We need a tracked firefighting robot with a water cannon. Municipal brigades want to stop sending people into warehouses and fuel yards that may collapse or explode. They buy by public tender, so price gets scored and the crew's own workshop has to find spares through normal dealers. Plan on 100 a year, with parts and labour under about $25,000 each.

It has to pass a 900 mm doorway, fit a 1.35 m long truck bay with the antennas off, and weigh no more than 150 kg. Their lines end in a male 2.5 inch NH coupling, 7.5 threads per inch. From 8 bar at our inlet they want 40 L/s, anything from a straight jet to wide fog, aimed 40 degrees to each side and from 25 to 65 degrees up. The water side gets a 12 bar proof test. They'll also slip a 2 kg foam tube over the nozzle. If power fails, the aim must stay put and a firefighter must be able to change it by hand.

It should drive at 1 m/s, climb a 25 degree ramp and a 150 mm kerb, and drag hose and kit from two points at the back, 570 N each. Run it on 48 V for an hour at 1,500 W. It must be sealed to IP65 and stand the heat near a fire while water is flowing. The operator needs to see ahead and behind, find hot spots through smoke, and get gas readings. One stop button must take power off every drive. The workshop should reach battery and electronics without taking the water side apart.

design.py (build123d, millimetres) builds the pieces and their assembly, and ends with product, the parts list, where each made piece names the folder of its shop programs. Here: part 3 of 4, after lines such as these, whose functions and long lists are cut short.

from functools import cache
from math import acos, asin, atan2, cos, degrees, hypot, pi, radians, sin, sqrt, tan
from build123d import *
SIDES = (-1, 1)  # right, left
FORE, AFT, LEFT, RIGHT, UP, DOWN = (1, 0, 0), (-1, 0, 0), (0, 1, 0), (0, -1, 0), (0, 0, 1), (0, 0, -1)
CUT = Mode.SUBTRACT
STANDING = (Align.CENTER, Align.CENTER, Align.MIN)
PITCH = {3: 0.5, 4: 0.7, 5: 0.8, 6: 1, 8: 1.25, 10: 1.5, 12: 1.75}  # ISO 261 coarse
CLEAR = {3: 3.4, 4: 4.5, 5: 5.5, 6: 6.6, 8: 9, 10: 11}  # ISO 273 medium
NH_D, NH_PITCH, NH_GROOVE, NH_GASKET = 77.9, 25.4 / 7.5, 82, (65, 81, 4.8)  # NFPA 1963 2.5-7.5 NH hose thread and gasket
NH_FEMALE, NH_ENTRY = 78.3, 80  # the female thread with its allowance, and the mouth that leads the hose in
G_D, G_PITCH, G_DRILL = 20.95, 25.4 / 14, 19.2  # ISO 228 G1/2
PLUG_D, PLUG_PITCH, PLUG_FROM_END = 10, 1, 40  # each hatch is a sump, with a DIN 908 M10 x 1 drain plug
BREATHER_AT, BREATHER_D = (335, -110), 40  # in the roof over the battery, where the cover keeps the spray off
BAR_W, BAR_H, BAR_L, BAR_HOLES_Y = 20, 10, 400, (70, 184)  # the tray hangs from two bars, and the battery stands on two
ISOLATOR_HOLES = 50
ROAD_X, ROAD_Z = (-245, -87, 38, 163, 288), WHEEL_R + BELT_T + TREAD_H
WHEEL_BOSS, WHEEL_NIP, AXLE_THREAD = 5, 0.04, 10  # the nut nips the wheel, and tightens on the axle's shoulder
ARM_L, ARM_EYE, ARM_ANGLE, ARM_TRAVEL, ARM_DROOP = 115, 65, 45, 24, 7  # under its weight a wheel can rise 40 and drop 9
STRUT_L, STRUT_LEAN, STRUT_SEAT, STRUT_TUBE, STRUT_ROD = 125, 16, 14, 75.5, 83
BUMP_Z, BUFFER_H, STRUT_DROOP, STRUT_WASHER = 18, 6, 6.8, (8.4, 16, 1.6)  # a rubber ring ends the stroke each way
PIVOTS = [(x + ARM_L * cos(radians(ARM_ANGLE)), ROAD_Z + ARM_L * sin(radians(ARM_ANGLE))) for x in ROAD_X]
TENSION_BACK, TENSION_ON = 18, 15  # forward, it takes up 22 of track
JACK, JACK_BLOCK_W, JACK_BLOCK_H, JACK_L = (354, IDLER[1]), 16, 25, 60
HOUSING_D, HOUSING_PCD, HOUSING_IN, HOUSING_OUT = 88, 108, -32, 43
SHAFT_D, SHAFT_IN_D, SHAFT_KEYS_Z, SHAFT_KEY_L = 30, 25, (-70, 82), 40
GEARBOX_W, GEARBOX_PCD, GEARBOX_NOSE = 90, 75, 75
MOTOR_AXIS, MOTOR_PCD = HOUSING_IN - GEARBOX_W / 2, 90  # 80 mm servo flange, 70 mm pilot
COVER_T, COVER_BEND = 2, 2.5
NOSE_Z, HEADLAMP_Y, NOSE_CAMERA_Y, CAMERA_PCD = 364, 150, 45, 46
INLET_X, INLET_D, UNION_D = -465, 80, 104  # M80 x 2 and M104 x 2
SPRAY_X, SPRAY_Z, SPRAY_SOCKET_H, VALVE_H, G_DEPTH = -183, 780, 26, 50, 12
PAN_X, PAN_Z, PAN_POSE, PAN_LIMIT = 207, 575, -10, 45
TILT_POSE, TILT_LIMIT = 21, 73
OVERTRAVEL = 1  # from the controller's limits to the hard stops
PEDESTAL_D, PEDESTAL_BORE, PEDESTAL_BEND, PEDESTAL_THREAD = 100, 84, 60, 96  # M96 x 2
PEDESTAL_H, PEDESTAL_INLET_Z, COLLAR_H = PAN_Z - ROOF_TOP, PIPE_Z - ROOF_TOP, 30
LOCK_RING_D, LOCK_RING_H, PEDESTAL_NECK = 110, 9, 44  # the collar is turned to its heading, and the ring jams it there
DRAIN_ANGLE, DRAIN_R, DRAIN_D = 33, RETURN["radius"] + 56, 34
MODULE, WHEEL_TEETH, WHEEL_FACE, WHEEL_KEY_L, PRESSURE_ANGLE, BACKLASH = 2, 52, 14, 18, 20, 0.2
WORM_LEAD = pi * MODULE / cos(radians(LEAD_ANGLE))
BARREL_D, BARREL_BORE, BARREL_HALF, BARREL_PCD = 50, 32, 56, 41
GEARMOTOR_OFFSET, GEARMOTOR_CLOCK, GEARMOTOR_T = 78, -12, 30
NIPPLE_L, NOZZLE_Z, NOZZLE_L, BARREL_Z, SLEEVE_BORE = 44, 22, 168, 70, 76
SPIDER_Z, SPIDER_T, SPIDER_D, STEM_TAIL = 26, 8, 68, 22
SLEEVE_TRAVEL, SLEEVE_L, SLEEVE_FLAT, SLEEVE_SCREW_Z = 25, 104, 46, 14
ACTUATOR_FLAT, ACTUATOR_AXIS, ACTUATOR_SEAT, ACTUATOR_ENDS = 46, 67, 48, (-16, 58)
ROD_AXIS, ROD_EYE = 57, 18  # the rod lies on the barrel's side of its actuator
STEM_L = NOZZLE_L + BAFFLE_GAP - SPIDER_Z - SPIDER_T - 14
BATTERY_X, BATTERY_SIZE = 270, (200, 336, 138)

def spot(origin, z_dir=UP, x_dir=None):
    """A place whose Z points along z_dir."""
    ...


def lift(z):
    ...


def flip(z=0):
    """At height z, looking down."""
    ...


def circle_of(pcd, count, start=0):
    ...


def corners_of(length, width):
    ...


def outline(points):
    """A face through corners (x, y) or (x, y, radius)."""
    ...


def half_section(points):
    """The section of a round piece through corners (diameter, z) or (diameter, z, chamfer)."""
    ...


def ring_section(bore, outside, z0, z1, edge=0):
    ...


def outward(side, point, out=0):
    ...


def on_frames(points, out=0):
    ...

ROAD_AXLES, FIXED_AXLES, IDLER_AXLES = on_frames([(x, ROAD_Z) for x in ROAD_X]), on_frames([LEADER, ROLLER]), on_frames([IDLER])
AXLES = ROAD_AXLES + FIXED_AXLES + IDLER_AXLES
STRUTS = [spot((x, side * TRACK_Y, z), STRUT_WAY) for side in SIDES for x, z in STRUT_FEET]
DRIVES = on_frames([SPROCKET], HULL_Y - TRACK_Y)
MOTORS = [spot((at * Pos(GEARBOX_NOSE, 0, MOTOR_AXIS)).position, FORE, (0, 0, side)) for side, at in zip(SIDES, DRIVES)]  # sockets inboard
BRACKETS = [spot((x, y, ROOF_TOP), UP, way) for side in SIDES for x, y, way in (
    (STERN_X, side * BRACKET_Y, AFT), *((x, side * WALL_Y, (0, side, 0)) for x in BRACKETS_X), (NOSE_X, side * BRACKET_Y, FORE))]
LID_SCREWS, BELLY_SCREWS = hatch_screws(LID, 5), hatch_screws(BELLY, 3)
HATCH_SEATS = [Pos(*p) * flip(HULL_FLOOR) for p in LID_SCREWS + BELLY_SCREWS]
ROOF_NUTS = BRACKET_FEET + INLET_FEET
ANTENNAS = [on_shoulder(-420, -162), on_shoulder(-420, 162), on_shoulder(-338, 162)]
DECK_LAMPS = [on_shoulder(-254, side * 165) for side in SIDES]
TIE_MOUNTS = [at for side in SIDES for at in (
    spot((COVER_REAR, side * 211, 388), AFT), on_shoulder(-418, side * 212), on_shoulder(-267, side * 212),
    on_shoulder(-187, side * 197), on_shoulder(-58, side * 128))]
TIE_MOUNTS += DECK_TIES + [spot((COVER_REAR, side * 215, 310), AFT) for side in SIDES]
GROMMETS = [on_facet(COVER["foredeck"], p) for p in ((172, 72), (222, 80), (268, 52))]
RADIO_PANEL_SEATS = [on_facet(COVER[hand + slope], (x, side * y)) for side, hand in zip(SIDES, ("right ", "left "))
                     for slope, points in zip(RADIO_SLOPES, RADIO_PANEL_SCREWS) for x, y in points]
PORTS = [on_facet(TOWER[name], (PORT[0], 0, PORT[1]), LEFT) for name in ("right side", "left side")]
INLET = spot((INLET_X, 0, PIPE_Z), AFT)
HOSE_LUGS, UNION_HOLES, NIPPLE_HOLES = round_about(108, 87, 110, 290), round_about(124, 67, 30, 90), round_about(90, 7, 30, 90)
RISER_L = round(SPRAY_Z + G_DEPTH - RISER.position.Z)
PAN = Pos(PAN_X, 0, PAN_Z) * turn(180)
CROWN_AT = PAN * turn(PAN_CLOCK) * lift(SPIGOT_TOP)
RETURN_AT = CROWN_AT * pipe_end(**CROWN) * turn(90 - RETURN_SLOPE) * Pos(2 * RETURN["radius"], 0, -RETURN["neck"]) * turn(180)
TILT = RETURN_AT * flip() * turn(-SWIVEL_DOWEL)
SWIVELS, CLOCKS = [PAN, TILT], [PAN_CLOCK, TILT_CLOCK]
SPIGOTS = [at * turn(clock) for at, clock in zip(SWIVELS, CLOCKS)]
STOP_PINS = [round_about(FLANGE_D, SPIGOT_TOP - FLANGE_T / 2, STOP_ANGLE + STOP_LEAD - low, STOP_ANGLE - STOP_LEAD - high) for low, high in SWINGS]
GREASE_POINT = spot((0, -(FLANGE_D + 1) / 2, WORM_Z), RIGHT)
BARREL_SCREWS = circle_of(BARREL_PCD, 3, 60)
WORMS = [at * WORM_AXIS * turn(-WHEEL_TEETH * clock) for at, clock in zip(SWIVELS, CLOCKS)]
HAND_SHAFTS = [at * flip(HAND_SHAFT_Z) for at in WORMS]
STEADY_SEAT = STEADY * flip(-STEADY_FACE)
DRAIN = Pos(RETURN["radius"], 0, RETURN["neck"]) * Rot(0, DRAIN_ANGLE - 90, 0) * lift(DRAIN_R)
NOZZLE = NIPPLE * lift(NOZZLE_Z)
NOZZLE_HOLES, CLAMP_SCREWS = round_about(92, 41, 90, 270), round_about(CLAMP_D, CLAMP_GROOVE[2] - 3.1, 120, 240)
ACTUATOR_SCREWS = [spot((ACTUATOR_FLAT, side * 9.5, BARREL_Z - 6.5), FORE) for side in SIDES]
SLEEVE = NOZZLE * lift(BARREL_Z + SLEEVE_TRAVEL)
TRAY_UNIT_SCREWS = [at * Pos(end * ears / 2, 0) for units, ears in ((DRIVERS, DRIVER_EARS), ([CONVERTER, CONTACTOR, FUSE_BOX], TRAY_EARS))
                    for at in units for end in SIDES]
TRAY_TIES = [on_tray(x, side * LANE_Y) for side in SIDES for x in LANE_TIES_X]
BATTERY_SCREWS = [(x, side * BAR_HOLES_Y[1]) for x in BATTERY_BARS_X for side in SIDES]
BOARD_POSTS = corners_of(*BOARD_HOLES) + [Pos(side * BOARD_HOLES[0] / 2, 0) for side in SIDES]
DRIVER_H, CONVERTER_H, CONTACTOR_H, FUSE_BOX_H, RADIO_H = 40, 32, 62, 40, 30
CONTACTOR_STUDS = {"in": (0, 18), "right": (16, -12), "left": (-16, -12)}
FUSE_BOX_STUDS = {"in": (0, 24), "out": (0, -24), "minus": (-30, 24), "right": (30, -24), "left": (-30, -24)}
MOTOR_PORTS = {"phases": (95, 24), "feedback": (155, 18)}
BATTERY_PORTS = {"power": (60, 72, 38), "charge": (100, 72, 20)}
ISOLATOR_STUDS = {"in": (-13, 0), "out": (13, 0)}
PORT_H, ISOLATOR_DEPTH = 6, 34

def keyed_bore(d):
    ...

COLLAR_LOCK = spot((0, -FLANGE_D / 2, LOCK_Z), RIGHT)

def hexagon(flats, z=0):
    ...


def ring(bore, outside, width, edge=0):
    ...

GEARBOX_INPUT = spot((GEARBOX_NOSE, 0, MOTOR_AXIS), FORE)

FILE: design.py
def make_gearbox_output():
    with BuildPart() as output:
        revolve(ring_section(0, 40, HOUSING_IN - GEARBOX_W, HOUSING_IN), Axis.Z)
        revolve(ring_section(0, 62, MOTOR_AXIS + 8, MOTOR_AXIS + 17), Axis.Z)
        extrude(keyed_bore(SHAFT_IN_D), HOUSING_IN - GEARBOX_W, mode=CUT)
    return output.part


def motor_shaft_section():
    with BuildSketch() as section:
        Circle(19 / 2)
        Rectangle(12, 6, align=(Align.MIN, Align.CENTER))
    return section.sketch


def make_gearbox_pinion():
    with BuildPart() as pinion:
        revolve(half_section([(0, -54), (12, -54), (15, -40), (30, -40), (30, -6), (0, -6)]), Axis.Z)
        extrude(motor_shaft_section(), -35, mode=CUT)
    return pinion.part


def make_traction_motor():
    with BuildPart() as motor:
        with BuildSketch():
            RectangleRounded(80, 80, 6)
        extrude(amount=10)
        with Locations(circle_of(MOTOR_PCD, 4, 45)):
            Hole(CLEAR[6] / 2)
        revolve(half_section([(19.1, -3), (69.97, -3, 0.5), (69.97, 5), (79, 5), (79, 112, 1), (74, 112), (74, 114), (79, 114, 1),  # stator
                              (79, 142, 1), (70, 142), (70, 170, 3), (0, 170), (0, 110.1), (42, 110.1), (42, 14.9), (19.1, 14.9)]), Axis.Z)  # brake, encoder
        for z, size in MOTOR_PORTS.values():
            with Locations(spot((0, 30, z), LEFT)):
                Box(size, 16, 16, align=STANDING)
    return motor.part


def make_motor_rotor():
    with BuildPart() as rotor:
        revolve(half_section([(0, -6), (19, -6), (19, 15), (41, 15), (41, 110), (0, 110)]), Axis.Z)
        extrude(lift(-6) * motor_shaft_section(), -29)
    return rotor.part


GEARMOTOR_SOCKET = spot((GEARMOTOR_OFFSET, 36, -30), LEFT)


def make_gearmotor():
    with BuildPart() as unit:
        with BuildSketch():
            Circle(BARREL_D / 2 + 1)
            add(outline([(0, -24), (GEARMOTOR_OFFSET, -30), (GEARMOTOR_OFFSET, 30), (0, 24)]))
            with Locations((GEARMOTOR_OFFSET, 0)):
                Circle(36)
        extrude(amount=GEARMOTOR_T)
        with Locations(Pos(GEARMOTOR_OFFSET, 0) * flip()):
            add(ring(0, 60, 100, 3))
        with Locations(GEARMOTOR_SOCKET * flip()):
            Cylinder(6, 8, align=STANDING)
        revolve(ring_section(24, BARREL_BORE - 0.05, -4, 0), Axis.Z)
        revolve(half_section([(0, 0), (16, 0), (16, 1), (20.1, 1), (20.1, 25), (0, 25)]), Axis.Z, mode=CUT)
        with Locations(BARREL_SCREWS):
            Hole(CLEAR[4] / 2)
    return unit.part


def make_gearmotor_output():
    with BuildPart() as output:
        with BuildSketch(Plane.XY.offset(1.05)):
            Circle(10)
            Circle(5, mode=CUT)
            with Locations((5.02, 0)):
                Rectangle(2, 8)
        extrude(amount=23.9)
    return output.part


ACTUATOR_SOCKET = spot((ACTUATOR_AXIS, -12, ACTUATOR_ENDS[0] - PORT_H), DOWN)


def make_actuator():
    rear, front = ACTUATOR_ENDS
    with BuildPart() as unit:
        with Locations((ACTUATOR_FLAT + 2, 0, ACTUATOR_SEAT + 1)):
            Box(4, 30, BARREL_Z - ACTUATOR_SEAT - 2, align=STANDING)
        with BuildSketch(Pos(ACTUATOR_AXIS, 0, rear)):
            RectangleRounded(40, 40, 6)
        extrude(amount=front - rear)
        with Locations(ACTUATOR_SOCKET * flip()):
            Cylinder(6, PORT_H, align=STANDING)
        with Locations((ROD_AXIS, 0, front)):
            Hole(10.1 / 2, 60)
        with Locations(ACTUATOR_SCREWS):
            Hole(CLEAR[5] / 2)
    return unit.part


def make_actuator_rod():
    with BuildPart() as rod:
        with BuildSketch(spot((SLEEVE_FLAT, 0, SLEEVE_SCREW_Z), FORE)):
            RectangleRounded(16, 16, 2)
        extrude(amount=ROD_EYE)
        with Locations(Pos(ROD_AXIS, 0) * flip(SLEEVE_SCREW_Z)):
            Cylinder(5, 80, align=STANDING)
        with Locations(spot((SLEEVE_FLAT, 0, SLEEVE_SCREW_Z), FORE)):
            Hole(6.2 / 2)
    return rod.part


VALVE_LEAD = spot((38, 0, 10), DOWN)


def make_spray_valve():
    with BuildPart() as valve:
        extrude(hexagon(30), VALVE_H)
        revolve(ring_section(0, G_D, -G_DEPTH, 0), Axis.Z)
        with Locations((32, 0, VALVE_H / 2)):
            Box(40, 28, 30)
        with Locations(lift(VALVE_H)):
            CounterBoreHole(6, G_D / 2, G_DEPTH + 2)
    return valve.part


SENSOR_LEAD = spot((14, 0, 38), FORE)


def make_pressure_sensor():
    with BuildPart() as sensor:
        revolve(half_section([(0, -G_DEPTH), (G_D, -G_DEPTH, 1), (G_D, 0), (22, 0), (22, 46, 1), (0, 46)]), Axis.Z)
        extrude(hexagon(27), 10)
        with Locations(SENSOR_LEAD * flip()):
            Cylinder(4, 6, align=STANDING)
    return sensor.part


def make_drain_valve():
    with BuildPart() as valve:
        revolve(half_section([(0, -14), (G_D, -14, 1), (G_D, 0), (DRAIN_D, 0), (DRAIN_D, 14), (0, 14)]), Axis.Z)
        fillet(valve.edges().sort_by(Axis.Z)[-1], 5)
        extrude(hexagon(10, 14), -7, mode=CUT)
    return valve.part


def cased_unit(length, width, height, ears, ports=None, studs=None):
    """A sealed case on a plate with two ears; sockets and M6 terminal studs stand on its lid."""
    with BuildPart() as unit:
        with BuildSketch():
            RectangleRounded(ears + 14, 24, 4)
        extrude(amount=3)
        with GridLocations(ears, 0, 2, 1):
            Hole(CLEAR[5] / 2)
        with BuildSketch():
            RectangleRounded(length, width, 6)
        extrude(amount=height)
        chamfer(unit.faces().sort_by(Axis.Z)[-1].edges(), 1.5)
        for x, y, size in (ports or {}).values():
            with Locations((x, y, height)):
                Cylinder(size / 2, PORT_H, align=STANDING)
        for x, y in (studs or {}).values():
            with Locations((x, y, height)):
                Cylinder(7, PORT_H, align=STANDING)
                Cylinder(3, PORT_H + 10, align=STANDING)
    return unit.part


def make_battery():
    length, width, height = BATTERY_SIZE
    with BuildPart() as pack:
        Box(length, width, height, align=STANDING)
        fillet(pack.edges().filter_by(Axis.Z), 8)
        Box(length, 2 * BAR_HOLES_Y[1] + 24, 3, align=STANDING)
        with Locations([(x - BATTERY_X, y) for x, y in BATTERY_SCREWS]):
            Hole(CLEAR[6] / 2)
        for y, z, size in BATTERY_PORTS.values():
            with Locations((-length / 2, y, z)):
                Box(2 * PORT_H, size, 18)
    return pack.part


def panel_part(thread, back, front):
    """A round fitting: a threaded neck behind the panel, and the outline of what stands in front of it."""
    with BuildPart() as fitting:
        revolve(half_section([(0, -back), (thread, -back, 0.5), (thread, 0), *front]), Axis.Z)
    return fitting.part


def make_key_switch():
    with BuildPart() as switch:
        add(panel_part(22, 24, [(30, 0), (30, 10, 2), (20, 10), (20, 14), (0, 14)]))
        with BuildSketch(spot((0, 0, 25), FORE)):
            RectangleRounded(24, 24, 6)
        extrude(amount=1.2, both=True)
        with Locations(spot((0, -24, 29))):
            Torus(18, 1.5)
    return switch.part


def make_isolator():
    with BuildPart() as switch:
        with BuildSketch():
            RectangleRounded(66, 66, 8)
        extrude(amount=5)
        with Locations(corners_of(ISOLATOR_HOLES, ISOLATOR_HOLES)):
            Hole(CLEAR[5] / 2)
        add(panel_part(47, ISOLATOR_DEPTH, [(48, 0), (48, 14, 3), (0, 14)]))
        with BuildSketch(Plane.XY.offset(14)):
            SlotOverall(42, 10, rotation=90)
        extrude(amount=14)
        with Locations([flip(-ISOLATOR_DEPTH) * Pos(*p) for p in ISOLATOR_STUDS.values()]):
            Cylinder(7, PORT_H, align=STANDING)
            Cylinder(3, PORT_H + 10, align=STANDING)
    return switch.part


def make_deck_lamp():
    with BuildPart() as lamp:
        add(panel_part(16, 16, [(32, 0), (32, 5), (28, 5), (28, 26), (0, 26)]))
        fillet(lamp.edges().sort_by(Axis.Z)[-1], 12)
    return lamp.part


def antenna(whip, knuckle=Location()):
    """An N-type bulkhead base with its whip."""
    with BuildPart() as aerial:
        add(panel_part(16, 14, [(22, 0), (22, 4), (16, 4), (16, 18), (20, 18), (20, 36, 2), (0, 36)]))
        add(lift(33) * knuckle * Solid.revolve(half_section([(0, 0), *whip, (0, whip[-1][1])]), 360, Axis.Z))
    return aerial.part


def make_command_antenna():
    return antenna([(10, 0), (10, 40), (4, 52), (3, 565)])


def make_video_antenna():
    return antenna([(10, 0), (8, 45), (3, 52), (3, 105), (7, 107), (7, 155), (3, 157), (3, 320), (7, 322), (7, 368)])


def make_stub_antenna():
    return antenna([(8, 0), (6, 25), (2.5, 30), (2.5, 180)], Rot(*ANTENNAS[2].inverse().orientation))


CAMERA_SOCKET = spot((0, -17, -20), RIGHT)


def make_camera():
    with BuildPart() as camera:
        add(panel_part(34, 30, [(58, 0), (58, 4, 1), (30, 4), (28, 20, 2), (18, 20), (16, 17), (0, 18)]))
        with Locations(circle_of(CAMERA_PCD, 4, 45)):
            Hole(CLEAR[3] / 2)
    return camera.part


PORT_UNIT_DEPTH = 26


def port_unit(d):
    """A can inside the tower whose M22 snout looks out through the wall."""
    with BuildPart() as can:
        revolve(half_section([(0, -PORT_UNIT_DEPTH), (d, -PORT_UNIT_DEPTH, 1), (d, -COVER_T), (22, -COVER_T), (22, 4, 0.5),
                              (17, 4), (17, 2), (0, 2)]), Axis.Z)
    return can.part


# ---------------------------------------------------------------- Parts list

YELLOW, BLACK, BRIGHT = "#ecd32c paint", "#1c1c1e paint", "stainless steel 304"
STEEL, STAINLESS, SHEET_ALU, BAR_ALU, CAST_ALU = "mild steel S235", "stainless steel 304", "aluminium 5052-H32", "aluminium 6061-T6", "aluminium A356"
ANODISED = "#242426 anodised"


def thread(male, d, z0, z1, pitch=None, at=Location()):
    return {"male": male, "d": d, "pitch": pitch or PITCH[d], "from": (at * lift(z0)).position, "to": (at * lift(z1)).position}


def made(material, finish, *names, **more):
    return {name: {"folder": name.lower().replace(" ", "_"), "material": material, "finish": finish, **more} for name in names}


def bought(what, material, grams, finish=None, **more):
    return {"bought": what, "material": material, "grams": grams, "finish": finish or material, **more}


def stud_threads(studs, top):
    return [thread(True, 6, PORT_H, PORT_H + 10, at=top * Pos(*p)) for p in studs.values()]


MADE = {
    **made(STEEL, BLACK, "Cover bracket", "Arm cheek"),
    **made(SHEET_ALU, BLACK, "Hull tub", "Hull side", "Hull roof", "Lid", "Belly plate", "Hub cap"),
    **made(BAR_ALU, BLACK, "Cross member", "Floor bar", "Skirt"),
    **made(SHEET_ALU, SHEET_ALU, "Tray"),
    **made(SHEET_ALU, YELLOW, "Cover deck", "Right cover side", "Left cover side", "Tower back", "Tower front", "Tower side", "Motor guard",
           "Right radio panel", "Left radio panel"),
    **made(BAR_ALU, ANODISED, "Frame plate", "Standoff", "Skirt post", "Frame spacer", "Arm hub", "Frame hub",
           "Strut tube", "Bearing housing", "Sprocket disc", "Sprocket sleeve", "Seal liner", "Pattern sleeve",
           "Actuator collar", "Spray cap", "Idler carrier"),
    **made(BAR_ALU, YELLOW, "Equipment rail", "Spigot", "Worm cap"),

    **made(STAINLESS, BRIGHT, "Frame pin", "Axle", "Strut rod", "End washer", "Pan hand shaft", "Tilt hand shaft", "Spider"),
    **made(STAINLESS, YELLOW, "Feed pipe", "Feed flange", "Inlet bracket"),
    **made(CAST_ALU, YELLOW, "Swivel housing", "Crown elbow", "Return bend", "Outlet elbow"),
    **made("PA6 V0", "black plastic", "Road wheel", "Idler wheel", "Sprocket star"),
    **made("acetal (POM)", "black plastic", "Thrust washer"),
    **made("phosphor bronze", "phosphor bronze", "Pivot bush", "Arm pin", "Worm wheel"),
    **made("stainless steel 420", "stainless steel 420", "Worm"),
    **made("alloy steel 42CrMo4", "blackened steel", "Drive shaft"),
    **made("steel C45", "zinc steel", "Sprocket hub"),
    **made("spring steel", BLACK, "Spring", "End spring"),
    **made("rubber CR", "#3a3a3c rubber", "Track"),
    **made("rubber EPDM", "black rubber", "Feed gasket"),
    **made("foam", "black rubber", "Lid gasket", "Belly gasket"),  # closed-cell silicone sponge
    **made("FR4", "green plastic", "Control board"),
    **made(STEEL, BLACK, "Jack block", threads=[thread(False, 10, -JACK_BLOCK_W / 2, JACK_BLOCK_W / 2, at=spot((0, 0, 0), FORE))]),
    **made(STAINLESS, YELLOW, "Inlet boss", threads=[thread(False, INLET_D, -4, -17, 2)]),
    **made(BAR_ALU, ANODISED, "Inlet nipple", threads=[thread(True, INLET_D, -4, -16, 2)]),
    **made(BAR_ALU, "#4a55c8 anodised", "Union ring", threads=[thread(False, UNION_D, 80, 68, 2)]),
    **made("brass C360", "brass", "Hose adapter", threads=[thread(True, UNION_D, 76, 68.1, 2), thread(False, NH_FEMALE, 113, 97, NH_PITCH)]),
    **made(STAINLESS, YELLOW, "Spray socket", threads=[thread(False, G_D, SPRAY_SOCKET_H, SPRAY_SOCKET_H - G_DEPTH - 3, G_PITCH)]),
    **made(STAINLESS, BRIGHT, "Spray riser", threads=[thread(True, G_D, G_DEPTH, 0, G_PITCH), thread(True, G_D, RISER_L - G_DEPTH, RISER_L, G_PITCH)]),
    **made(BAR_ALU, ANODISED, "Spray body", threads=[thread(False, G_D, 0, G_DEPTH + 3, G_PITCH)]),
    **made(CAST_ALU, YELLOW, "Pedestal", threads=[thread(True, PEDESTAL_THREAD, PEDESTAL_H - PEDESTAL_NECK + 4, PEDESTAL_H - 11, 2)]),
    **made(BAR_ALU, YELLOW, "Lock ring", threads=[thread(False, PEDESTAL_THREAD, 0, LOCK_RING_H, 2)]),
    **made(BAR_ALU, YELLOW, "Pedestal collar", threads=[thread(False, PEDESTAL_THREAD, -COLLAR_H, -12, 2)]),
    **made(BAR_ALU, YELLOW, "Outlet nipple", threads=[thread(True, NH_D, NOZZLE_Z, NIPPLE_L, NH_PITCH)]),
    **made(BAR_ALU, ANODISED, "Nozzle body", threads=[thread(False, NH_FEMALE, 0, 17, NH_PITCH)]),
    **made(STAINLESS, BRIGHT, "Baffle stem", threads=[thread(True, 10, STEM_L + 3, STEM_L + 18), thread(True, 10, -3, -STEM_TAIL)]),
    **made(BAR_ALU, ANODISED, "Baffle", threads=[thread(False, 10, 0, 20)]),
}

# Metal threads, pipe threads included, go in with an anaerobic compound that locks and seals them; it is not drawn
# O-rings go in with silicone grease: the inlet then swivels at 3 N m
FASTENERS = {
    "Hull nut": "CLINCH M6", "Bracket nut": "CLINCH M5", "Isolator nut": "CLINCH M5", "Tray nut": "CLINCH M5", "Camera nut": "CLINCH M3",
    "Stop washer": "ISO7089 M6",
    "Standoff screw": "ISO4762 M10x20", "Frame screw": "ISO4762 M10x70", "Pin screw": "ISO7380 M8x16", "Arm screw": "ISO7380 M8x16",
    "Block screw": "ISO7380 M8x14", "Post screw": "ISO7380 M6x16", "Skirt screw": "ISO7380 M6x16", "Cap screw": "TAPPING 4.2x13",
    "Jack screw": "ISO4017 M10x60", "Jack nut": "ISO4032 M10", "Housing screw": "ISO4762 M8x16", "Gearbox screw": "ISO4762 M6x100",
    "Motor screw": "ISO4762 M6x20", "Sprocket screw": "ISO4762 M8x65", "Shaft screw": "ISO4017 M10x25", "Eye nut": "ISO4032 M10",
    "Lid screw": "ISO7380 M6x16", "Bracket screw": "ISO4762 M6x12", "Cover screw": "ISO7380 M5x10", "Floor screw": "ISO4762 M6x12",
    "Unit screw": "ISO4762 M5x8", "Isolator screw": "ISO7380 M5x12", "Board screw": "ISO4762 M3x6", "Board post": "STANDOFF M3x12",
    "Camera screw": "ISO7380 M3x8", "Tie screw": "TAPPING 4.2x13", "Foot screw": "ISO4762 M10x35", "Feed screw": "ISO4762 M8x25",
    "Terminal nut": "ISO4032 M6", "Spray screw": "ISO4762 M6x12", "Flange screw": "ISO4762 M6x20", "Flange dowel": "ISO2338 6x16", "Collar screw": "ISO4026 M6x20",
    "Worm cap screw": "ISO4762 M4x16", "Gearmotor screw": "ISO4762 M4x40", "Guard screw": "ISO4762 M5x12", "Stem nut": "ISO7040 M10",
    "Actuator screw": "ISO4762 M5x12", "Rod screw": "ISO4762 M6x25", "Strut screw": "ISO7380 M8x12", "Clamp screw": "ISO4026 M6x10",
    "Stop post": "ISO2338 8x24", "Stop pin": "ISO2338 8x24", "Spanner lug": "ISO2338 10x28",
    "Worm bearing outer": "BEARING 6201", "Worm bearing inner": "BEARING 6201", "Spigot seal": "ORING 75x3",
    "Joint seal": "ORING 84x3", "Nipple seal": "ORING 76x3", "Adapter seal": "ORING 67x3", "Sleeve seal": "ORING 71x3",
    "Housing seal": "ORING 120x3", "Strut washer": "ISO7089 M8",
    "Radio panel nut": "CLINCH M5", "Radio panel screw": "ISO7380 M5x10",
}

GEARBOX = "hollow-shaft hypoid gearbox 30:1, 130 N m"
MOTOR = "brushless servo motor 48 V 1 kW 3000 rpm with encoder and 4 N m spring brake, 175 mm long at most"
PAN_MOTOR, TILT_MOTOR = (f"spur-geared DC motor 24 V 45 W {rpm} rpm with geared 16-turn absolute encoder (24 V, output 0-10 V), IP67" for rpm in (200, 120))
ACTUATOR = "linear actuator 24 V 12 W 400 N, 25 mm stroke, with end switches and position sensor (24 V, output 0-10 V)"
BOUGHT = {
    **{name: {"bought": what, **({"finish": BRIGHT} if what.startswith(("ISO", "TAPPING")) else {})} for name, what in FASTENERS.items()},
    **{name: {"bought": FASTENERS[name], "finish": BLACK} for name in ("Skirt screw", "Sprocket screw", "Shaft screw")},
    **{name: {"bought": FASTENERS[name], "finish": YELLOW} for name in ("Flange screw", "Guard screw", "Cover screw")},
    "Axle nut": bought("flanged lock nut DIN 6927 M10", STAINLESS, 12, threads=[thread(False, AXLE_THREAD, 0, 11)]),
    "Wheel bearing outer": bought("ball bearing 6202-2RS C3", "bearing steel 100Cr6", 29),
    "Wheel bearing inner": bought("ball bearing 6202-2RS C3", "bearing steel 100Cr6", 16),
    "Track cord": bought("endless woven aramid belt, dipped for rubber, 130 x 1 x 2386, 50 kN", "fabric", 300, "#c8b040 plastic", flexible=True),
    "Bump ring": bought("rubber buffer ring 12 x 21 x 6", "rubber NR", 2, "black rubber"),
    "Rebound ring": bought("rubber buffer ring 11.5 x 16 x 6, 90 Shore A", "rubber NBR", 0.7, "black rubber"),
    "Shaft bearing outer": bought("ball bearing 6206-2RS", "bearing steel 100Cr6", 130),
    "Shaft bearing inner": bought("ball bearing 6206-2RS", "bearing steel 100Cr6", 70),
    "Shaft seal": bought("double-lip shaft seal 42 x 55 x 7", "rubber NBR", 12, "black rubber"),
    "Shaft key": bought("parallel key DIN 6885 A 8 x 7 x 40", "steel C45", 17),
    "Gearbox case": bought(GEARBOX, "aluminium A380", 2400, "grey paint",
                           threads=[thread(False, 6, 0, -14, at=GEARBOX_INPUT * at) for at in circle_of(MOTOR_PCD, 4, 45)]),
    "Gearbox output": bought(GEARBOX, "case-hardening steel 16MnCr5", 650),
    "Gearbox pinion": bought(GEARBOX, "case-hardening steel 16MnCr5", 150),
    "Traction motor": bought(MOTOR, BAR_ALU, 2900, BLACK),
    "Motor rotor": bought(MOTOR, "steel C45", 1000),
    "Eye bolt": bought("eye bolt DIN 580 M10", STAINLESS, 105, threads=[thread(True, 10, 0, -17)]),
    "Charge socket": bought("capped charge socket with leads, 60 V 20 A, IP67", "PA6", 40, "black plastic", threads=[thread(True, 22, 0, -14, 1.5)]),
    "Key switch": bought("key switch 22 mm, 60 V 2 A, IP65, with leads, key and ring", STAINLESS, 80, threads=[thread(True, 22, 0, -14, 1.5)]),
    "Stop button": bought("latching emergency stop button 22 mm, two NC contacts 24 V 3 A, IP65, with leads", "PA6", 45, "#c0281e plastic",
                          threads=[thread(True, 22, 0, -14, 1.5)]),
    "Isolator": bought("battery isolator switch 60 V 150 A, IP66", "PA6", 190, "dark grey plastic", threads=stud_threads(ISOLATOR_STUDS, flip(-ISOLATOR_DEPTH))),
    "Panel nut": bought("panel nut M22 x 1.5", STAINLESS, 8, threads=[thread(False, 22, 0, 4, 1.5)]),
    "Small panel nut": bought("panel nut M16 x 1.5", STAINLESS, 4, threads=[thread(False, 16, 0, 4, 1.5)]),
    "Lamp nut": bought("panel nut M40 x 1.5", "PA6", 4, "black plastic", threads=[thread(False, 40, 0, 6, 1.5)]),
    "Port ring": bought("ring nut M22 x 1.5", "PA6", 1, "black plastic", threads=[thread(False, 22, 0, 4, 1.5)]),
    "Breather": bought("ePTFE membrane breather M40 x 1.5, IP68, 15 L/min at 1 kPa, with a relief valve that opens at 4 kPa", BAR_ALU, 55,
                       threads=[thread(True, BREATHER_D, 0, -12, 1.5)]),
    "Breather nut": bought("panel nut M40 x 1.5", "PA6", 4, "black plastic", threads=[thread(False, BREATHER_D, 0, 6, 1.5)]),
    "Drain plug": bought("screw plug DIN 908 M10 x 1", STAINLESS, 7, threads=[thread(True, PLUG_D, 0, -8, PLUG_PITCH)]),
    "Deck socket": bought("M12 5-pin bulkhead socket with leads, 60 V 4 A", "brass C360", 22, "nickel", threads=[thread(True, 16, 0, -12, 1.5)]),
    "Trunk socket": bought("M17 8-pin bulkhead socket with leads, 60 V 7 A", "brass C360", 45, "nickel", threads=[thread(True, 22, 0, -12, 1.5)]),
    "Battery": bought("sealed lithium battery pack 48 V 40 Ah with protection board, thermistor, 63 A main fuse and 15 A charge fuse", SHEET_ALU, 13000, "#27508f paint"),
    "Traction driver": bought("CAN servo motor driver 48 V 25 A, 45 A peak, with brake output and precharge", BAR_ALU, 550, "dark grey paint"),
    "Converter": bought("DC-DC converter 48 V to 24 V 240 W with enable input", BAR_ALU, 300),
    "Contactor": bought("sealed contactor 100 A with 24 V 4 W coil", "PBT-GF30 V0", 350, "black plastic",
                        threads=stud_threads(CONTACTOR_STUDS, lift(CONTACTOR_H))),
    "Fuse box": bought("fuse box 58 V with self-resetting 50 A main and 10 A auxiliary breakers (SAE J553 type II) and minus bar", "PBT-GF30 V0", 250, "black plastic",
                       threads=stud_threads(FUSE_BOX_STUDS, lift(FUSE_BOX_H))),
    "Command radio": bought("remote-control radio 24 V 3 W, RS-485, IP67", BAR_ALU, 240, "dark grey paint"),
    "Video radio": bought("three-camera video switch and transmitter 24 V 12 W, RS-485, IP67", BAR_ALU, 300, "dark grey paint"),
    "Distributor": bought("passive splitter box, nine 8-pin M8 sockets wired 1:1 in parallel to its lead, 30 V 1.5 A a pin, IP67", "PA6", 200, "black plastic"),
    "Command antenna": bought("whip antenna 433 MHz on a bulkhead base", STAINLESS, 110, threads=[thread(True, 16, 0, -14, 1.5)]),
    "Video antenna": bought("collinear antenna 1.4 GHz on a bulkhead base", STAINLESS, 100, threads=[thread(True, 16, 0, -14, 1.5)]),
    "Stub antenna": bought("knuckle antenna 1.4 GHz on a bulkhead base", STAINLESS, 70, threads=[thread(True, 16, 0, -14, 1.5)]),
    "Deck lamp": bought("red LED warning lamp 24 V 1 W, IP67", "PC", 20, "#c0281e plastic", threads=[thread(True, 16, 0, -16, 1.5)]),
    "Headlamp": bought("LED headlamp 24 V 6 W, IP67", BAR_ALU, 120, threads=[thread(True, 40, 0, -16, 1.5)]),
    "Camera": bought("night-vision camera 12 V 2 W, IP68", BAR_ALU, 90, BLACK),
    "Thermal camera": bought("thermal camera 12 V 2 W, IP67", BAR_ALU, 110, BLACK),
    "Gas detector": bought("multi-gas detector 24 V 1 W, RS-485, with splash filter", "PA6", 60, "black plastic", threads=[thread(True, 22, -2, 4, 1.5)]),
    "Sounder": bought("panel sounder 24 V 1 W, IP65", "PA6", 25, "black plastic", threads=[thread(True, 22, -2, 4, 1.5)]),
    "Tie mount": bought("screw-on cable tie pillar", "PA6", 2, "black plastic"),
    "Cable clip": bought("cushioned P-clip 6 mm", STAINLESS, 4),
    "Grommet": bought("split cable grommet 6 x 18", "rubber EPDM", 2, "black rubber"),
    "Spray valve": bought("solenoid valve G1/2 24 V 8 W 16 bar with strainer", "brass C360", 380,
                          threads=[thread(True, G_D, 0, -G_DEPTH, G_PITCH), thread(False, G_D, VALVE_H, VALVE_H - G_DEPTH - 2, G_PITCH)]),
    "Pressure sensor": bought("pressure transmitter G1/2, 16 bar, 24 V, two-wire 4-20 mA, IP67", STAINLESS, 110, threads=[thread(True, G_D, 0, -G_DEPTH, G_PITCH)]),
    "Grease nipple": bought("grease nipple DIN 71412 A M6", STAINLESS, 3, YELLOW, threads=[thread(True, 6, 0, -5.5)]),
    "Drain valve": bought("automatic drain valve G1/2", STAINLESS, 110, YELLOW, threads=[thread(True, G_D, 0, -14, G_PITCH)]),
    "Swivel bearing outer": bought("ball bearing 61916-2RS", "stainless steel 420", 220),
    "Swivel bearing inner": bought("ball bearing 61916-2RS", "stainless steel 420", 160),
    "Wheel key": bought("parallel key DIN 6885 A 8 x 7 x 18", STAINLESS, 7),
    "Circlip": bought("circlip DIN 471 80 x 2.5", "stainless spring steel 301", 28, flexible=True),
    "Pan gearmotor": bought(PAN_MOTOR, "aluminium A380", 1250, "#2c2e30 paint"),
    "Pan gearmotor output": bought(PAN_MOTOR, "steel C45", 45),
    "Tilt gearmotor": bought(TILT_MOTOR, "aluminium A380", 1250, "#2c2e30 paint"),
    "Tilt gearmotor output": bought(TILT_MOTOR, "steel C45", 45),
    "Worm seal": bought("shaft seal 12 x 24 x 7", "rubber NBR", 4, "black rubber"),
    "Handwheel": bought("handwheel 120 x 12 with crank handle", "PA6-GF30", 175, "black plastic"),
    "Shaft pin": bought("spring pin ISO 8752 3 x 16", STAINLESS, 0.6),
    "Handwheel pin": bought("spring pin ISO 8752 3 x 26", STAINLESS, 1),
    "Bush washer": bought("small washer 21 x 34 x 3", STAINLESS, 13),
    "Steady bush": bought("flanged plain bush ISO 2795 16 x 20 x 22", "sintered bronze", 19),
    **{name: bought("hose gasket 2.5 inch NH", "rubber EPDM", 10, "black rubber") for name in ("Nozzle gasket", "Hose gasket")},
    "Bonded washer": bought("bonded sealing washer M10, 10.7 x 16 x 1.5", STAINLESS, 1),
    "Riser grommet": bought("grommet 22 x 28", "rubber EPDM", 3, "black rubber"),
    "Guide ring": bought("PTFE guide strip 4 x 1.55, cut to 232", "PTFE", 3, "dark grey plastic", flexible=True),
    "Actuator": bought(ACTUATOR, BAR_ALU, 330, BLACK),
    "Actuator rod": bought(ACTUATOR, STAINLESS, 90),
}


# ---------------------------------------------------------------- Bodies and joints

def one(name, k=0):
    return f"{name}-{k + 1}"


def some(name, count, k=0, after=0):
    """The k-th set of so many copies."""
    return [one(name, after + k * count + i) for i in range(count)]


def each(k, *names):
    return [one(name, k) for name in names]


def way_of(at, local=UP):
    return (at * Pos(*local)).position - at.position


def joint(name, kind, on, at, axis=None, **more):
    return {"name": name, "type": kind, "on": on, "moves": name, "at": at.position, "axis": axis or way_of(at), **more}


def wheels_of(k):
    return some("Road wheel", 2, k) if k < 14 else some("Idler wheel", 2, k - 14)


def spring_of(k):
    side, station = divmod(k, len(ROAD_X))
    return one("Spring", 3 * side + station - 1) if 0 < station < 4 else one("End spring", 2 * side + station // 4)


HANDS, AXES = ("right", "left"), ("pan", "tilt")
WORM_DRIVES = [each(0, f"{axis.title()} gearmotor", f"{axis.title()} gearmotor output") for axis in AXES]
ARMS = [f"{hand} arm {n}" for hand in HANDS for n in range(1, 6)]
WHEELS = ([arm.replace("arm", "wheel") for arm in ARMS] + [f"{hand} {what}" for hand in HANDS for what in ("lead wheel", "return roller")]
          + [f"{hand} idler" for hand in HANDS])
WHEEL_BEARERS = ARMS + 4 * ["hull"] + [f"{hand} tensioner" for hand in HANDS]
HUBS = some("Arm hub", 10) + some("Frame hub", 4) + some("Idler carrier", 2)

BODIES, JOINTS, STOPS, LOOPS, COUPLES, FOLLOWERS, SPRINGS, MOTOR_DRIVES = {"hull": ["Hull tub-1"]}, [], [], [], [], [], [], []
JOINS = [[a, b, "weld"] for a, others in {
    "Hull tub-1": some("Hull side", 2) + ["Hull roof-1"],
    "Hull roof-1": some("Cross member", 2) + some("Floor bar", 2),  # all round, which seals the foot screws' holes
    "Belly plate-1": some("Floor bar", 2, 1),
    "Hull side-1": some("Cross member", 2) + ["Hull roof-1"],
    "Hull side-2": some("Cross member", 2) + ["Hull roof-1"],
    "Cover deck-1": each(0, "Right cover side", "Left cover side", "Tower back", "Tower front") + some("Tower side", 2),
    "Tower back-1": some("Tower side", 2) + ["Tower front-1"],
    "Tower front-1": some("Tower side", 2),
    "Right cover side-1": ["Equipment rail-1"],
    "Left cover side-1": ["Equipment rail-2"],
    "Feed pipe-1": each(0, "Feed flange", "Inlet bracket", "Inlet boss") + some("Spray socket", 2),
    "Crown elbow-1": ["Return bend-1"],
    "Outlet elbow-1": ["Outlet nipple-1"]}.items() for b in others]  # TIG
JOINS += [[post, "Tray-1", "press"] for post in some("Board post", len(BOARD_POSTS))] + [["Steady bush-1", "Crown elbow-1", "press"]]
JOINS += [[eye, "Cover deck-1", "snap"] for eye in some("Grommet", 3)] + [["Riser grommet-1", "Tower back-1", "snap"]]
CLINCHED = {"Hull roof-1": some("Hull nut", len(ROOF_NUTS)), "Tray-1": some("Tray nut", len(TRAY_UNIT_SCREWS)),
            "Hull tub-1": some("Isolator nut", 4) + some("Hull nut", len(HATCH_SEATS), after=len(ROOF_NUTS)),
            "Tower back-1": some("Camera nut", 4), "Cover deck-1": some("Camera nut", 8, after=4),
            **{f"{hand} cover side-1": some("Radio panel nut", len(RADIO_PANEL_SEATS) // 2, k) for k, hand in enumerate(("Right", "Left"))},
            **{one("Cover bracket", k): some("Bracket nut", 2, k) for k in range(len(BRACKETS))}}
JOINS += [[part, sheet, "press"] for sheet, nuts in CLINCHED.items() for part in nuts]

for k, hand in enumerate(HANDS):
    sprocket, rotor, slide, jack = (f"{hand} {what}" for what in ("sprocket", "rotor", "tensioner", "jack"))
    BODIES[sprocket] = (each(k, "Drive shaft", "Sprocket hub", "Sprocket star", "End washer", "Shaft screw", "Gearbox output")
                        + some("Sprocket disc", 2, k) + some("Sprocket sleeve", 6, k) + some("Sprocket screw", 6, k) + some("Shaft key", 2, k)
                        + some("Shaft bearing inner", 2, k))
    BODIES[rotor] = each(k, "Motor rotor", "Gearbox pinion")
    BODIES[slide] = each(k, "Idler carrier")
    BODIES[jack] = each(k, "Jack screw")
    JOINTS += [joint(sprocket, "hinge", "hull", DRIVES[k], LEFT), joint(rotor, "hinge", "hull", MOTORS[k]),
               joint(slide, "slide", "hull", IDLER_AXLES[k], FORE, range=[-TENSION_BACK, TENSION_ON]),
               joint(jack, "screw", "hull", outward(SIDES[k], JACK), FORE, pitch=PITCH[10], holds_by=each(k, "Jack nut", "Jack screw"),
                     range=[-360 * TENSION_BACK / PITCH[10], 360 * TENSION_ON / PITCH[10]])]  # backed off further, it comes out
    COUPLES.append({"follows": rotor, "drive": sprocket, "ratio": 30 * SIDES[k], "between": each(k, "Gearbox pinion", "Gearbox output"), "unit": True})
    FOLLOWERS.append({"joint": slide, "between": each(k, "Idler carrier", "Jack screw"), "pushed": True})  # the track pulls it back again
    STOPS += [{"joint": slide, "at": end, "between": [one("Idler carrier", k), one("Frame plate", 2 * k)]} for end in (-TENSION_BACK, TENSION_ON)]
    MOTOR_DRIVES.append({"joint": sprocket, "by": each(k, "Traction motor", "Motor rotor"), "rated": 80, "peak": 120, "speed": 600, "brake": True})  # the drivers cap the peak, for the gearbox
    JOINS += [[part, one("Bearing housing", k), "press"] for part in some("Shaft bearing outer", 2, k) + each(k, "Shaft seal")]
    JOINS += [[part, one("Sprocket star", k), "press"] for part in some("Sprocket sleeve", 6, k)]
    JOINS += [[part, one("Drive shaft", k), "press"] for part in some("Shaft bearing inner", 2, k)] + [[*each(k, "Track", "Track cord"), "overmould"]]

for k, arm in enumerate(ARMS):
    rod, tube, head = arm.replace("arm", "strut"), arm.replace("arm", "strut tube"), STRUTS[k] * lift(STRUT_L)
    BODIES[arm] = each(k, "Arm hub", "Pivot bush", "Arm pin") + some("Arm cheek", 2, k) + some("Arm screw", 2, k)
    BODIES[rod] = each(k, "Strut rod", "Bump ring", "Rebound ring", "Strut washer", "Strut screw") + [spring_of(k)]
    BODIES[tube] = each(k, "Strut tube")
    JOINTS += [joint(arm, "hinge", "hull", on_frames(PIVOTS)[k], LEFT, range=[-ARM_DROOP, ARM_TRAVEL]),
               joint(rod, "hinge", arm, STRUTS[k], LEFT, range=[-ARM_TRAVEL, ARM_DROOP]),
               joint(tube, "slide", rod, head, range=[STRUT_TUBE + BUMP_Z + BUFFER_H - STRUT_L, STRUT_DROOP])]
    LOOPS.append({"between": [tube, "hull"], "at": head.position, "axis": LEFT})
    STOPS += [{"joint": arm, "at": end, "between": each(k, "Strut tube", other)} for end, other in ((-ARM_DROOP, "Rebound ring"), (ARM_TRAVEL, "Bump ring"))]
    SPRINGS.append({"copy": spring_of(k), "from": [rod, (STRUTS[k] * lift(STRUT_SEAT)).position], "to": [tube, (head * lift(-STRUT_SEAT)).position]})
    JOINS += [[part, cheek, "press"] for part in each(k, "Arm hub", "Pivot bush") for cheek in some("Arm cheek", 2, k)]
    JOINS.append([*each(k, "Rebound ring", "Strut rod"), "press"])  # stretched over the rod

for k, (name, bearer) in enumerate(zip(WHEELS, WHEEL_BEARERS)):
    side = HANDS.index(name.split()[0])
    BODIES[name] = each(k, "Axle", "Hub cap") + wheels_of(k) + some("Axle nut", 2, k) + some("Cap screw", 4, k) + some("Wheel bearing inner", 2, k)
    BODIES[bearer] += some("Wheel bearing outer", 2, k)
    JOINTS.append(joint(name, "hinge", bearer, AXLES[k], LEFT))
    COUPLES.append({"follows": name, "drive": f"{HANDS[side]} sprocket", "between": [wheels_of(k)[0], one("Sprocket star", side)], "belt": one("Track", side)})
    JOINS += [[part, one("Axle", k), "press"] for part in some("Wheel bearing inner", 2, k) + wheels_of(k)]
    JOINS += [[HUBS[k], plate, "press"] for plate in some("Frame plate", 2, side) if bearer == "hull"]

for k, (axis, bearer) in enumerate(zip(AXES, ("hull", "pan"))):
    BODIES[axis] = (each(k, "Spigot", "Worm wheel", "Wheel key", "Circlip", "Joint seal") + some("Spigot seal", 2, k)
                    + some("Swivel bearing inner", 2, k) + some("Flange screw", 5, k + 2) + some("Stop pin", 2, k) + [one("Flange dowel", k + 2)])
    BODIES[f"{axis} worm"] = (each(k, "Worm", "Handwheel", "Shaft pin", "Handwheel pin")
                              + some("Worm bearing inner", 2, k) + [f"{axis.title()} hand shaft-1", WORM_DRIVES[k][1]])
    BODIES[bearer] += (each(k, "Swivel housing", "Seal liner", "Worm seal", "Worm cap", "Flange dowel", "Stop post", "Grease nipple")
                       + some("Flange screw", 5, k) + some("Swivel bearing outer", 2, k) + some("Worm bearing outer", 2, k) + some("Worm cap screw", 3, k)
                       + some("Gearmotor screw", 3, k) + [WORM_DRIVES[k][0]])
    COUPLES.append({"follows": f"{axis} worm", "drive": axis, "ratio": WHEEL_TEETH * SIDES[k], "between": each(k, "Worm", "Worm wheel")})
    JOINS += [[part, one("Spigot", k), "press"] for part in some("Swivel bearing inner", 2, k) + some("Stop pin", 2, k) + [one("Flange dowel", k + 2)]]
    JOINS += [[part, one("Worm", k), "press"] for part in some("Worm bearing inner", 2, k) + each(k, "Shaft pin")]
    JOINS += [[one("Handwheel pin", k), f"{axis.title()} hand shaft-1", "press"], [*each(k, "Circlip", "Spigot"), "snap"],
              [*each(k, "Worm seal", "Worm cap"), "press"], [*each(k, "Stop post", "Swivel housing"), "press"],
              [one("Seal liner", k), ("Pedestal-1", "Return bend-1")[k], "press"]]
BODIES["pan"] += each(0, "Crown elbow", "Return bend", "Steady bush", "Bush washer", "Drain valve", "Cable clip")
BODIES["tilt"] += each(0, "Outlet elbow", "Outlet nipple", "Nozzle body", "Nozzle gasket", "Spider", "Baffle stem", "Baffle", "Stem nut",
                       "Sleeve seal", "Actuator", "Actuator collar")
BODIES["tilt"] += some("Guide ring", 2) + some("Actuator screw", 2) + some("Clamp screw", 2) + ["Cable clip-2"]
BODIES["inlet swivel"] = each(0, "Hose adapter", "Union ring", "Adapter seal", "Hose gasket") + some("Spanner lug", 2)
JOINS += [[pin, "Hose adapter-1", "press"] for pin in some("Spanner lug", 2)]
BODIES["sleeve"] = each(0, "Pattern sleeve", "Actuator rod", "Rod screw")
PAN_RANGE = [side * (PAN_LIMIT + OVERTRAVEL) - PAN_POSE for side in SIDES]
TILT_RANGE = [-OVERTRAVEL, TILT_LIMIT + OVERTRAVEL - TILT_POSE]
STOPS += [{"joint": axis, "at": end, "between": [pin, one("Stop post", k)]}
          for k, (axis, ends) in enumerate(zip(AXES, (PAN_RANGE, TILT_RANGE[::-1]))) for end, pin in zip(ends, some("Stop pin", 2, k))]
# Recoil is 2 kN a MPa. At 0.8 MPa on the lower stop the hull squats 10 degrees, until the tracks' rear ramps bear: there it is 410 N m about
# the sprockets, against 550 from the weight. The controller reads pressure and slope, and keeps the jet high enough to stay off the ramps.
JOINTS += [joint("pan", "hinge", "hull", PAN, range=PAN_RANGE), joint("tilt", "hinge", "pan", TILT * flip(), range=TILT_RANGE),
           joint("sleeve", "slide", "tilt", SLEEVE, range=[-SLEEVE_TRAVEL, 0]),
           joint("pan worm", "hinge", "hull", WORMS[0]), joint("tilt worm", "hinge", "pan", WORMS[1]),
           joint("inlet swivel", "hinge", "hull", INLET)]
# 2.15 and 3.58 N m x 52 x 0.41; the peaks are at the bridges' 3.2 A; the worms lock themselves
MOTOR_DRIVES += [{"joint": "pan", "by": WORM_DRIVES[0], "rated": 45, "peak": 58, "speed": 23},
                 {"joint": "tilt", "by": WORM_DRIVES[1], "rated": 75, "peak": 96, "speed": 10}]
MOTOR_DRIVES.append({"joint": "sleeve", "by": each(0, "Actuator", "Actuator rod"), "rated": 400, "peak": 500, "speed": 6})


# ---------------------------------------------------------------- Order of assembly

OUT_OF_HULL = (0, 0, -200)  # through the hatches: the hull is fitted out lying on its roof


def put(parts, way=None, travel=0, **more):
    step = {"put": [parts] if isinstance(parts, str) else parts, **more}
    return step if way is None else {**step, "from": way, "travel": travel}


def group(name, *steps):
    return {"group": name, "steps": list(steps)}


def bearing(name, k):
    return each(k, f"{name} bearing outer", f"{name} bearing inner")


def hub_steps(k):
    out = way_of(AXLES[k])
    return group(f"hub {k + 1}", put(HUBS[k]), put(bearing("Wheel", 2 * k + 1), -out, 15), put(one("Axle", k), out, 90),
                 put(bearing("Wheel", 2 * k), out, 45))


def arm_steps(k):
    out, up = way_of(AXLES[k]), way_of(STRUTS[k])
    return [hub_steps(k),
            group(f"strut {k + 1}", put(one("Strut rod", k)), put(one("Bump ring", k), up, 70), put(spring_of(k), up, 75),
                  put(one("Strut tube", k), up, 65), *(put(part, up, 75) for part in each(k, "Rebound ring", "Strut washer", "Strut screw"))),
            group(f"arm {k + 1}", put(one("Arm cheek", 2 * k + 1)), put(f"@hub {k + 1}", out, 45), put(each(k, "Pivot bush", "Arm pin"), out, 10),
                  put(one("Arm screw", 2 * k + 1), -out, 20), put(f"@strut {k + 1}", out, 40), put(one("Arm cheek", 2 * k), out, 45),
                  put(one("Arm screw", 2 * k), out, 20))]


def frame_steps(k):
    out, hand = way_of(DRIVES[k]), HANDS[k]
    arms, fixed, idler = range(5 * k, 5 * k + 5), (10 + 2 * k, 11 + 2 * k), 14 + k
    axles = [*arms, *fixed, idler]
    screws = some("Pin screw", 20, k) + some("Block screw", 2, k)
    return [*(step for n in arms for step in arm_steps(n)), *(hub_steps(n) for n in (*fixed, idler)),
            group(f"{hand} adjuster", put(one("Jack screw", k)), put(one("Jack nut", k), FORE, 50), put(one("Jack block", k), FORE, 40)),
            group(f"{hand} outer plate", put(one("Frame plate", 2 * k)), put(some("Skirt post", 4, k), out, 10), put(some("Post screw", 4, k), -out, 20)),
            group(f"{hand} frame", put(one("Frame plate", 2 * k + 1)), put(some("Frame pin", 10, k) + some("Frame spacer", 4, k), out, 10),
                  put(f"@{hand} adjuster", out, 40), put(screws[1::2], -out, 20), *(put(f"@arm {n + 1}", out, 90) for n in arms),
                  *(put(f"@hub {n + 1}", out, 40) for n in (*fixed, idler)), put(f"@{hand} outer plate", out, 40), put(screws[::2], out, 20),
                  *(step for end, way in enumerate((out, -out)) for step in (put([wheels_of(n)[end] for n in axles], way, 35),
                                                                             put([one("Axle nut", 2 * n + end) for n in axles], way, 25))),
                  put([one("Hub cap", n) for n in axles], out, 10), put([c for n in axles for c in some("Cap screw", 4, n)], out, 15)),
            put(f"@{hand} frame", out, 80), put(some("Frame screw", 4, k), out, 75),
            group(f"{hand} track", put(one("Track cord", k)), put(one("Track", k), in_place="wound")),
            # With the idler back and the sprocket still off, the lugs go over the wheels with 80 of track to spare; the sprocket then slides into its lugs
            put(f"@{hand} track", in_place="wound"),
            group(f"{hand} star", put(one("Sprocket star", k)), put(some("Sprocket sleeve", 6, k), out, 50)),
            group(f"{hand} drive wheel", put(one("Sprocket hub", k)), put(one("Sprocket disc", 2 * k + 1), out, 60), put(f"@{hand} star", out, 55),
                  put(one("Sprocket disc", 2 * k), out, 10), put(some("Sprocket screw", 6, k), out, 70)),
            put(f"@{hand} drive wheel", out, 130), put(one("End washer", k), out, 50), put(one("Shaft screw", k), out, 70),
            put(one("Skirt", k), out, 10), put(some("Skirt screw", 4, k), out, 20)]


def drive_steps(k):
    out, hand = way_of(DRIVES[k]), HANDS[k]
    return [put(some("Standoff", 4, k), out, 10),
            *(put(some(name, 4, k), path=[out * -60, OUT_OF_HULL]) for name in ("Bonded washer", "Standoff screw")),
            group(f"{hand} spindle", put(one("Drive shaft", k)), put(bearing("Shaft", 2 * k), -out, 90), put(bearing("Shaft", 2 * k + 1), out, 100),
                  put(some("Shaft key", 2, k), FORE, 10), put(one("Bearing housing", k), out, 150), put(one("Shaft seal", k), out, 80),
                  put(one("Housing seal", k), -out, 105)),
            put(f"@{hand} spindle", out, 105), put(some("Housing screw", 6, k), path=[out * -60, (20, 0, 0), out * -60, (65, 0, 0), OUT_OF_HULL]),
            group(f"{hand} geared motor", put(each(k, "Gearbox case", "Gearbox output", "Gearbox pinion")),
                  put(each(k, "Traction motor", "Motor rotor"), FORE, 40), put(some("Motor screw", 4, k), FORE, 25)),
            put(f"@{hand} geared motor", path=[out * -75, (75, 0, 0), OUT_OF_HULL]),
            put(some("Gearbox screw", 4, k), path=[out * -102, (58, 0, 0), OUT_OF_HULL])]


def swivel_steps(k):
    up, motor, key_way = way_of(SWIVELS[k]), way_of(WORMS[k]), way_of(SPIGOTS[k], FORE)
    return group(f"{AXES[k]} swivel", put(one("Swivel housing", k)), put(one("Stop post", k), up, 15),
                 put(one("Grease nipple", k), way_of(SWIVELS[k] * GREASE_POINT), 10),
                 put(bearing("Swivel", 2 * k + 1), -up, 65), put(f"@{AXES[k]} spigot", up, 85),
                 put(one("Wheel key", k), path=[key_way * 6, up * -65]), put(one("Worm wheel", k), -up, 65), put(bearing("Swivel", 2 * k), -up, 45),
                 put(one("Circlip", k), -up, 25), *(put(seal, -up, 20) for seal in some("Spigot seal", 2, k)[::-1]),
                 put(one("Worm", k), motor, 140, lead=WORM_LEAD, at=WORMS[k].position),
                 put(bearing("Worm", 2 * k), motor, 40), put(bearing("Worm", 2 * k + 1), -motor, 45),
                 put(f"@{AXES[k]} worm cap", -motor, 35), put(some("Worm cap screw", 3, k), -motor, 20),
                 put(WORM_DRIVES[k], motor, 130), put(some("Gearmotor screw", 3, k), motor, 45),
                 put([one("Flange dowel", k + 2), one("Joint seal", k)], up, 12), put(one("Flange dowel", k), -up, 12))


def handwheel_steps(k):
    out, pin = way_of(HAND_SHAFTS[k]), way_of(WORMS[k], FORE)
    pin *= 1 if pin.dot(way_of(SWIVELS[k], FORE)) > 0 else -1
    return [put(f"{AXES[k].title()} hand shaft-1", out, (25, 170)[k]), put(one("Shaft pin", k), pin, 40), put(one("Handwheel", k), out, 30),
            put(one("Handwheel pin", k), pin, 28)]


def hull_steps():
    tub_nuts, lid, belly = CLINCHED["Hull tub-1"], len(LID_SCREWS), len(BELLY_SCREWS)
    return [put("Hull tub-1"), put(tub_nuts[:4], FORE, 10), put(tub_nuts[4:], UP, 10), put("Hull side-1", RIGHT, 10), put("Hull side-2", LEFT, 10),
            group("roof", put("Hull roof-1"), put(CLINCHED["Hull roof-1"] + some("Cross member", 2) + some("Floor bar", 2), DOWN, 10)), put("@roof", UP, 40),
            put(some("Eye bolt", 2) + each(0, "Charge socket", "Key switch", "Stop button", "Isolator"), AFT, 55),
            *(put(parts, path=[(200, 0, 0), OUT_OF_HULL]) for parts in (some("Bonded washer", 2, after=8), some("Eye nut", 2) + some("Panel nut", 3))),
            put(some("Isolator screw", 4), AFT, 15), put(some("Deck socket", 4) + each(0, "Trunk socket", "Breather"), UP, 20),
            put(some("Small panel nut", 4) + ["Panel nut-4"], path=[(0, 0, -40), (20, 0, 0), OUT_OF_HULL]), put("Breather nut-1", DOWN, 200),
            *drive_steps(0), *drive_steps(1),
            group("battery", put("Belly plate-1"), put(some("Floor bar", 2, 1), UP, 10), put("Belly gasket-1", UP, 15),
                  put(some("Stop washer", belly, after=lid) + ["Battery-1"], UP, 10), put(some("Floor screw", 4, 1), UP, 15)),
            put("@battery", DOWN, 160), put(some("Lid screw", belly, after=lid), DOWN, 20),
            group("electrics", put("Tray-1"), put(some("Board post", len(BOARD_POSTS)) + CLINCHED["Tray-1"], UP, 15),
                  put(some("Tie mount", len(TRAY_TIES), after=len(TIE_MOUNTS)), DOWN, 5), put(some("Tie screw", len(TRAY_TIES), after=len(TIE_MOUNTS)), UP, 15),
                  put(some("Traction driver", 2) + each(0, "Converter", "Contactor", "Fuse box", "Control board"), DOWN, 10),
                  put(some("Unit screw", 10) + some("Board screw", len(BOARD_POSTS)), DOWN, 10)),
            put("@electrics", DOWN, 200), put(some("Floor screw", 4), DOWN, 15),
            put(some("Terminal nut", 2), path=[(25, 0, 0), OUT_OF_HULL]), put(some("Terminal nut", 8, after=2), DOWN, 12)]


def waterway_steps():
    return [group("pedestal", put("Pedestal-1"), put("Seal liner-1", UP, 20)), put("@pedestal", UP, 20),
            put(some("Foot screw", 4), UP, 45), put("Feed gasket-1", AFT, 10),
            group("feed", put("Feed pipe-1"), put("Feed flange-1", FORE, 10), put("Inlet bracket-1", AFT, 45), put("Inlet boss-1", AFT, 15),
                  put("Spray socket-1", UP, 10), put("Spray socket-2", RIGHT, 10)),
            put("@feed", path=[(-3, 0, 0), (0, 0, 130)]), put(some("Bracket screw", 2, after=8), UP, 20),
            *(put(some("Feed screw", 2, k), path=[(-30, 0, 0), (0, 30 * side, 0), (0, 0, 120)]) for k, side in enumerate(SIDES)),
            put("Pressure sensor-1", RIGHT, 15), put("Spray valve-1", UP, 15), put("Spray riser-1", UP, 15)]


def lid_steps():
    return [put("Lid gasket-1", DOWN, 25), put(some("Stop washer", len(LID_SCREWS)), DOWN, 10), put("Lid-1", DOWN, 25),
            put(some("Lid screw", len(LID_SCREWS)) + some("Bonded washer", 2, after=10), DOWN, 20), put(some("Drain plug", 2), DOWN, 15),
            *(group(f"bracket {k + 1}", put(one("Cover bracket", k)), put(some("Bracket nut", 2, k), way_of(at, AFT), 10)) for k, at in enumerate(BRACKETS)),
            *(put(f"@bracket {k + 1}", UP, 15) for k in range(len(BRACKETS))), put(some("Bracket screw", 8), UP, 20)]


def cover_steps():
    through_deck = list(zip(each(0, "Command antenna", "Video antenna", "Stub antenna") + some("Deck lamp", 2), ANTENNAS + DECK_LAMPS))
    return [group("tower", put("Tower back-1"), put(CLINCHED["Tower back-1"], FORE, 10), put("Tower side-1", RIGHT, 10),
                  put("Tower front-1", FORE, 10), put("Tower side-2", LEFT, 10)),
            group("cover", put("Cover deck-1"), put(CLINCHED["Cover deck-1"], AFT, 10),
                  put("Right cover side-1", RIGHT, 20), put("Left cover side-1", LEFT, 20),
                  *(put(one("Radio panel nut", k), -way_of(at), 10) for k, at in enumerate(RADIO_PANEL_SEATS)),
                  put("Equipment rail-1", LEFT, 10), put("Equipment rail-2", RIGHT, 10), put("@tower", UP, 10),
                  *(step for k, (name, at) in enumerate(zip(each(0, "Gas detector", "Sounder"), PORTS)) for step in (
                      put(name, path=[way_of(at) * -9, (-10, 0, 0), (0, 0, -420)]), put(one("Port ring", k), way_of(at), 8))),
                  *(step for k, (name, at) in enumerate(through_deck) for step in (
                      put(name, way_of(at), 20), put(one("Small panel nut", 4 + k), -way_of(at), 18))),
                  *(step for k, at in enumerate(TIE_MOUNTS) for step in (
                      put(one("Tie mount", k), -way_of(at), 2), put(one("Tie screw", k), way_of(at), 15))),
                  put("Camera-1", AFT, 35), put(some("Camera screw", 4), AFT, 12),
                  put(["Camera-2", "Thermal camera-1"] + some("Headlamp", 2), FORE, 35), put(some("Camera screw", 8, after=4), FORE, 12),
                  put(some("Lamp nut", 2), AFT, 32), put(some("Grommet", 3), way_of(GROMMETS[0]), 8),
                  put(each(0, "Command radio", "Distributor"), LEFT, 10), put(some("Unit screw", 4, after=10), LEFT, 10),
                  put("Video radio-1", RIGHT, 10), put(some("Unit screw", 2, after=14), RIGHT, 10)),
            put("@cover", UP, 500), *(put(some("Cover screw", 2, k), way_of(at, FORE), 11) for k, at in enumerate(BRACKETS)),
            put(each(0, "Right radio panel", "Left radio panel"), UP, 15),
            *(put(one("Radio panel screw", k), way_of(at), 15) for k, at in enumerate(RADIO_PANEL_SEATS)),
            put("Riser grommet-1", UP, 40),
            group("spray head", put("Spray body-1"), put("Spray cap-1", UP, 30), put("Spray screw-1", UP, 20)), put("@spray head", UP, 15),
            group("inlet", put("Hose adapter-1"), *(put(one("Spanner lug", k), way_of(INLET * at), 15) for k, at in enumerate(HOSE_LUGS)),
                  put("Adapter seal-1", FORE, 12), put("Inlet nipple-1", FORE, 22), put("Thrust washer-1", FORE, 80),
                  put("Union ring-1", FORE, 100), put("Nipple seal-1", FORE, 20), put("Hose gasket-1", AFT, 30)), put("@inlet", AFT, 20)]

def monitor_steps():
    across, jet, top = way_of(TILT), way_of(NOZZLE), way_of(NOZZLE, FORE)
    return [*(group(f"{axis} worm cap", put(one("Worm cap", k)), put(one("Worm seal", k), way_of(WORMS[k]), 12)) for k, axis in enumerate(AXES)),
            *(group(f"{axis} spigot", put(one("Spigot", k)), *(put(pin, way_of(SPIGOTS[k] * at), 15) for pin, at in zip(some("Stop pin", 2, k), STOP_PINS[k])))
              for k, axis in enumerate(AXES)),
            swivel_steps(0), swivel_steps(1),
            group("pan base", put("@pan swivel"), put("Pedestal collar-1", DOWN, 25), put(some("Flange screw", 5), DOWN, 40),
                  put("Motor guard-1", UP, 50), put(some("Guard screw", 2), UP, 15)),
            put("Lock ring-1", UP, 45), put("@pan base", UP, 35), put("Collar screw-1", way_of(PAN * COLLAR_LOCK), 22), *handwheel_steps(0),
            group("bends", put("Crown elbow-1"), put("Return bend-1", -across, 10),
                  *(put(part, way_of(CROWN_AT * STEADY_SEAT), 25) for part in each(0, "Bush washer", "Steady bush")),
                  put("Seal liner-2", across, 25), put("Drain valve-1", way_of(RETURN_AT * DRAIN), 18)),
            group("outlet", put("Outlet elbow-1"), put("Outlet nipple-1", jet, 10)),
            group("head", put("@bends"), put("@tilt swivel", across, 20), put("Cable clip-1", -across, 5), put(some("Flange screw", 5, 1), -across, 22),
                  put("@outlet", across, 15), put("Cable clip-2", across, 5), put(some("Flange screw", 5, 3), across, 22)),
            put("@head", UP, 15), put(some("Flange screw", 5, 2), UP, 22), *handwheel_steps(1),
            group("nozzle", put("Nozzle body-1"), put("Spider-1", -jet, 35), put("Baffle stem-1", jet, 205), put("Stem nut-1", -jet, 30),
                  put("Baffle-1", jet, 22), put("Nozzle gasket-1", -jet, 30), put("Actuator collar-1", jet, 135),
                  *(put(one("Clamp screw", k), way_of(NOZZLE * at), 15) for k, at in enumerate(CLAMP_SCREWS)),
                  put("Sleeve seal-1", jet, 35), put(some("Guide ring", 2), in_place="wound"), put("Pattern sleeve-1", jet, 90),
                  put(each(0, "Actuator", "Actuator rod"), top, 20), put(some("Actuator screw", 2) + ["Rod screw-1"], top, 38)),
            put("@nozzle", jet, 25)]
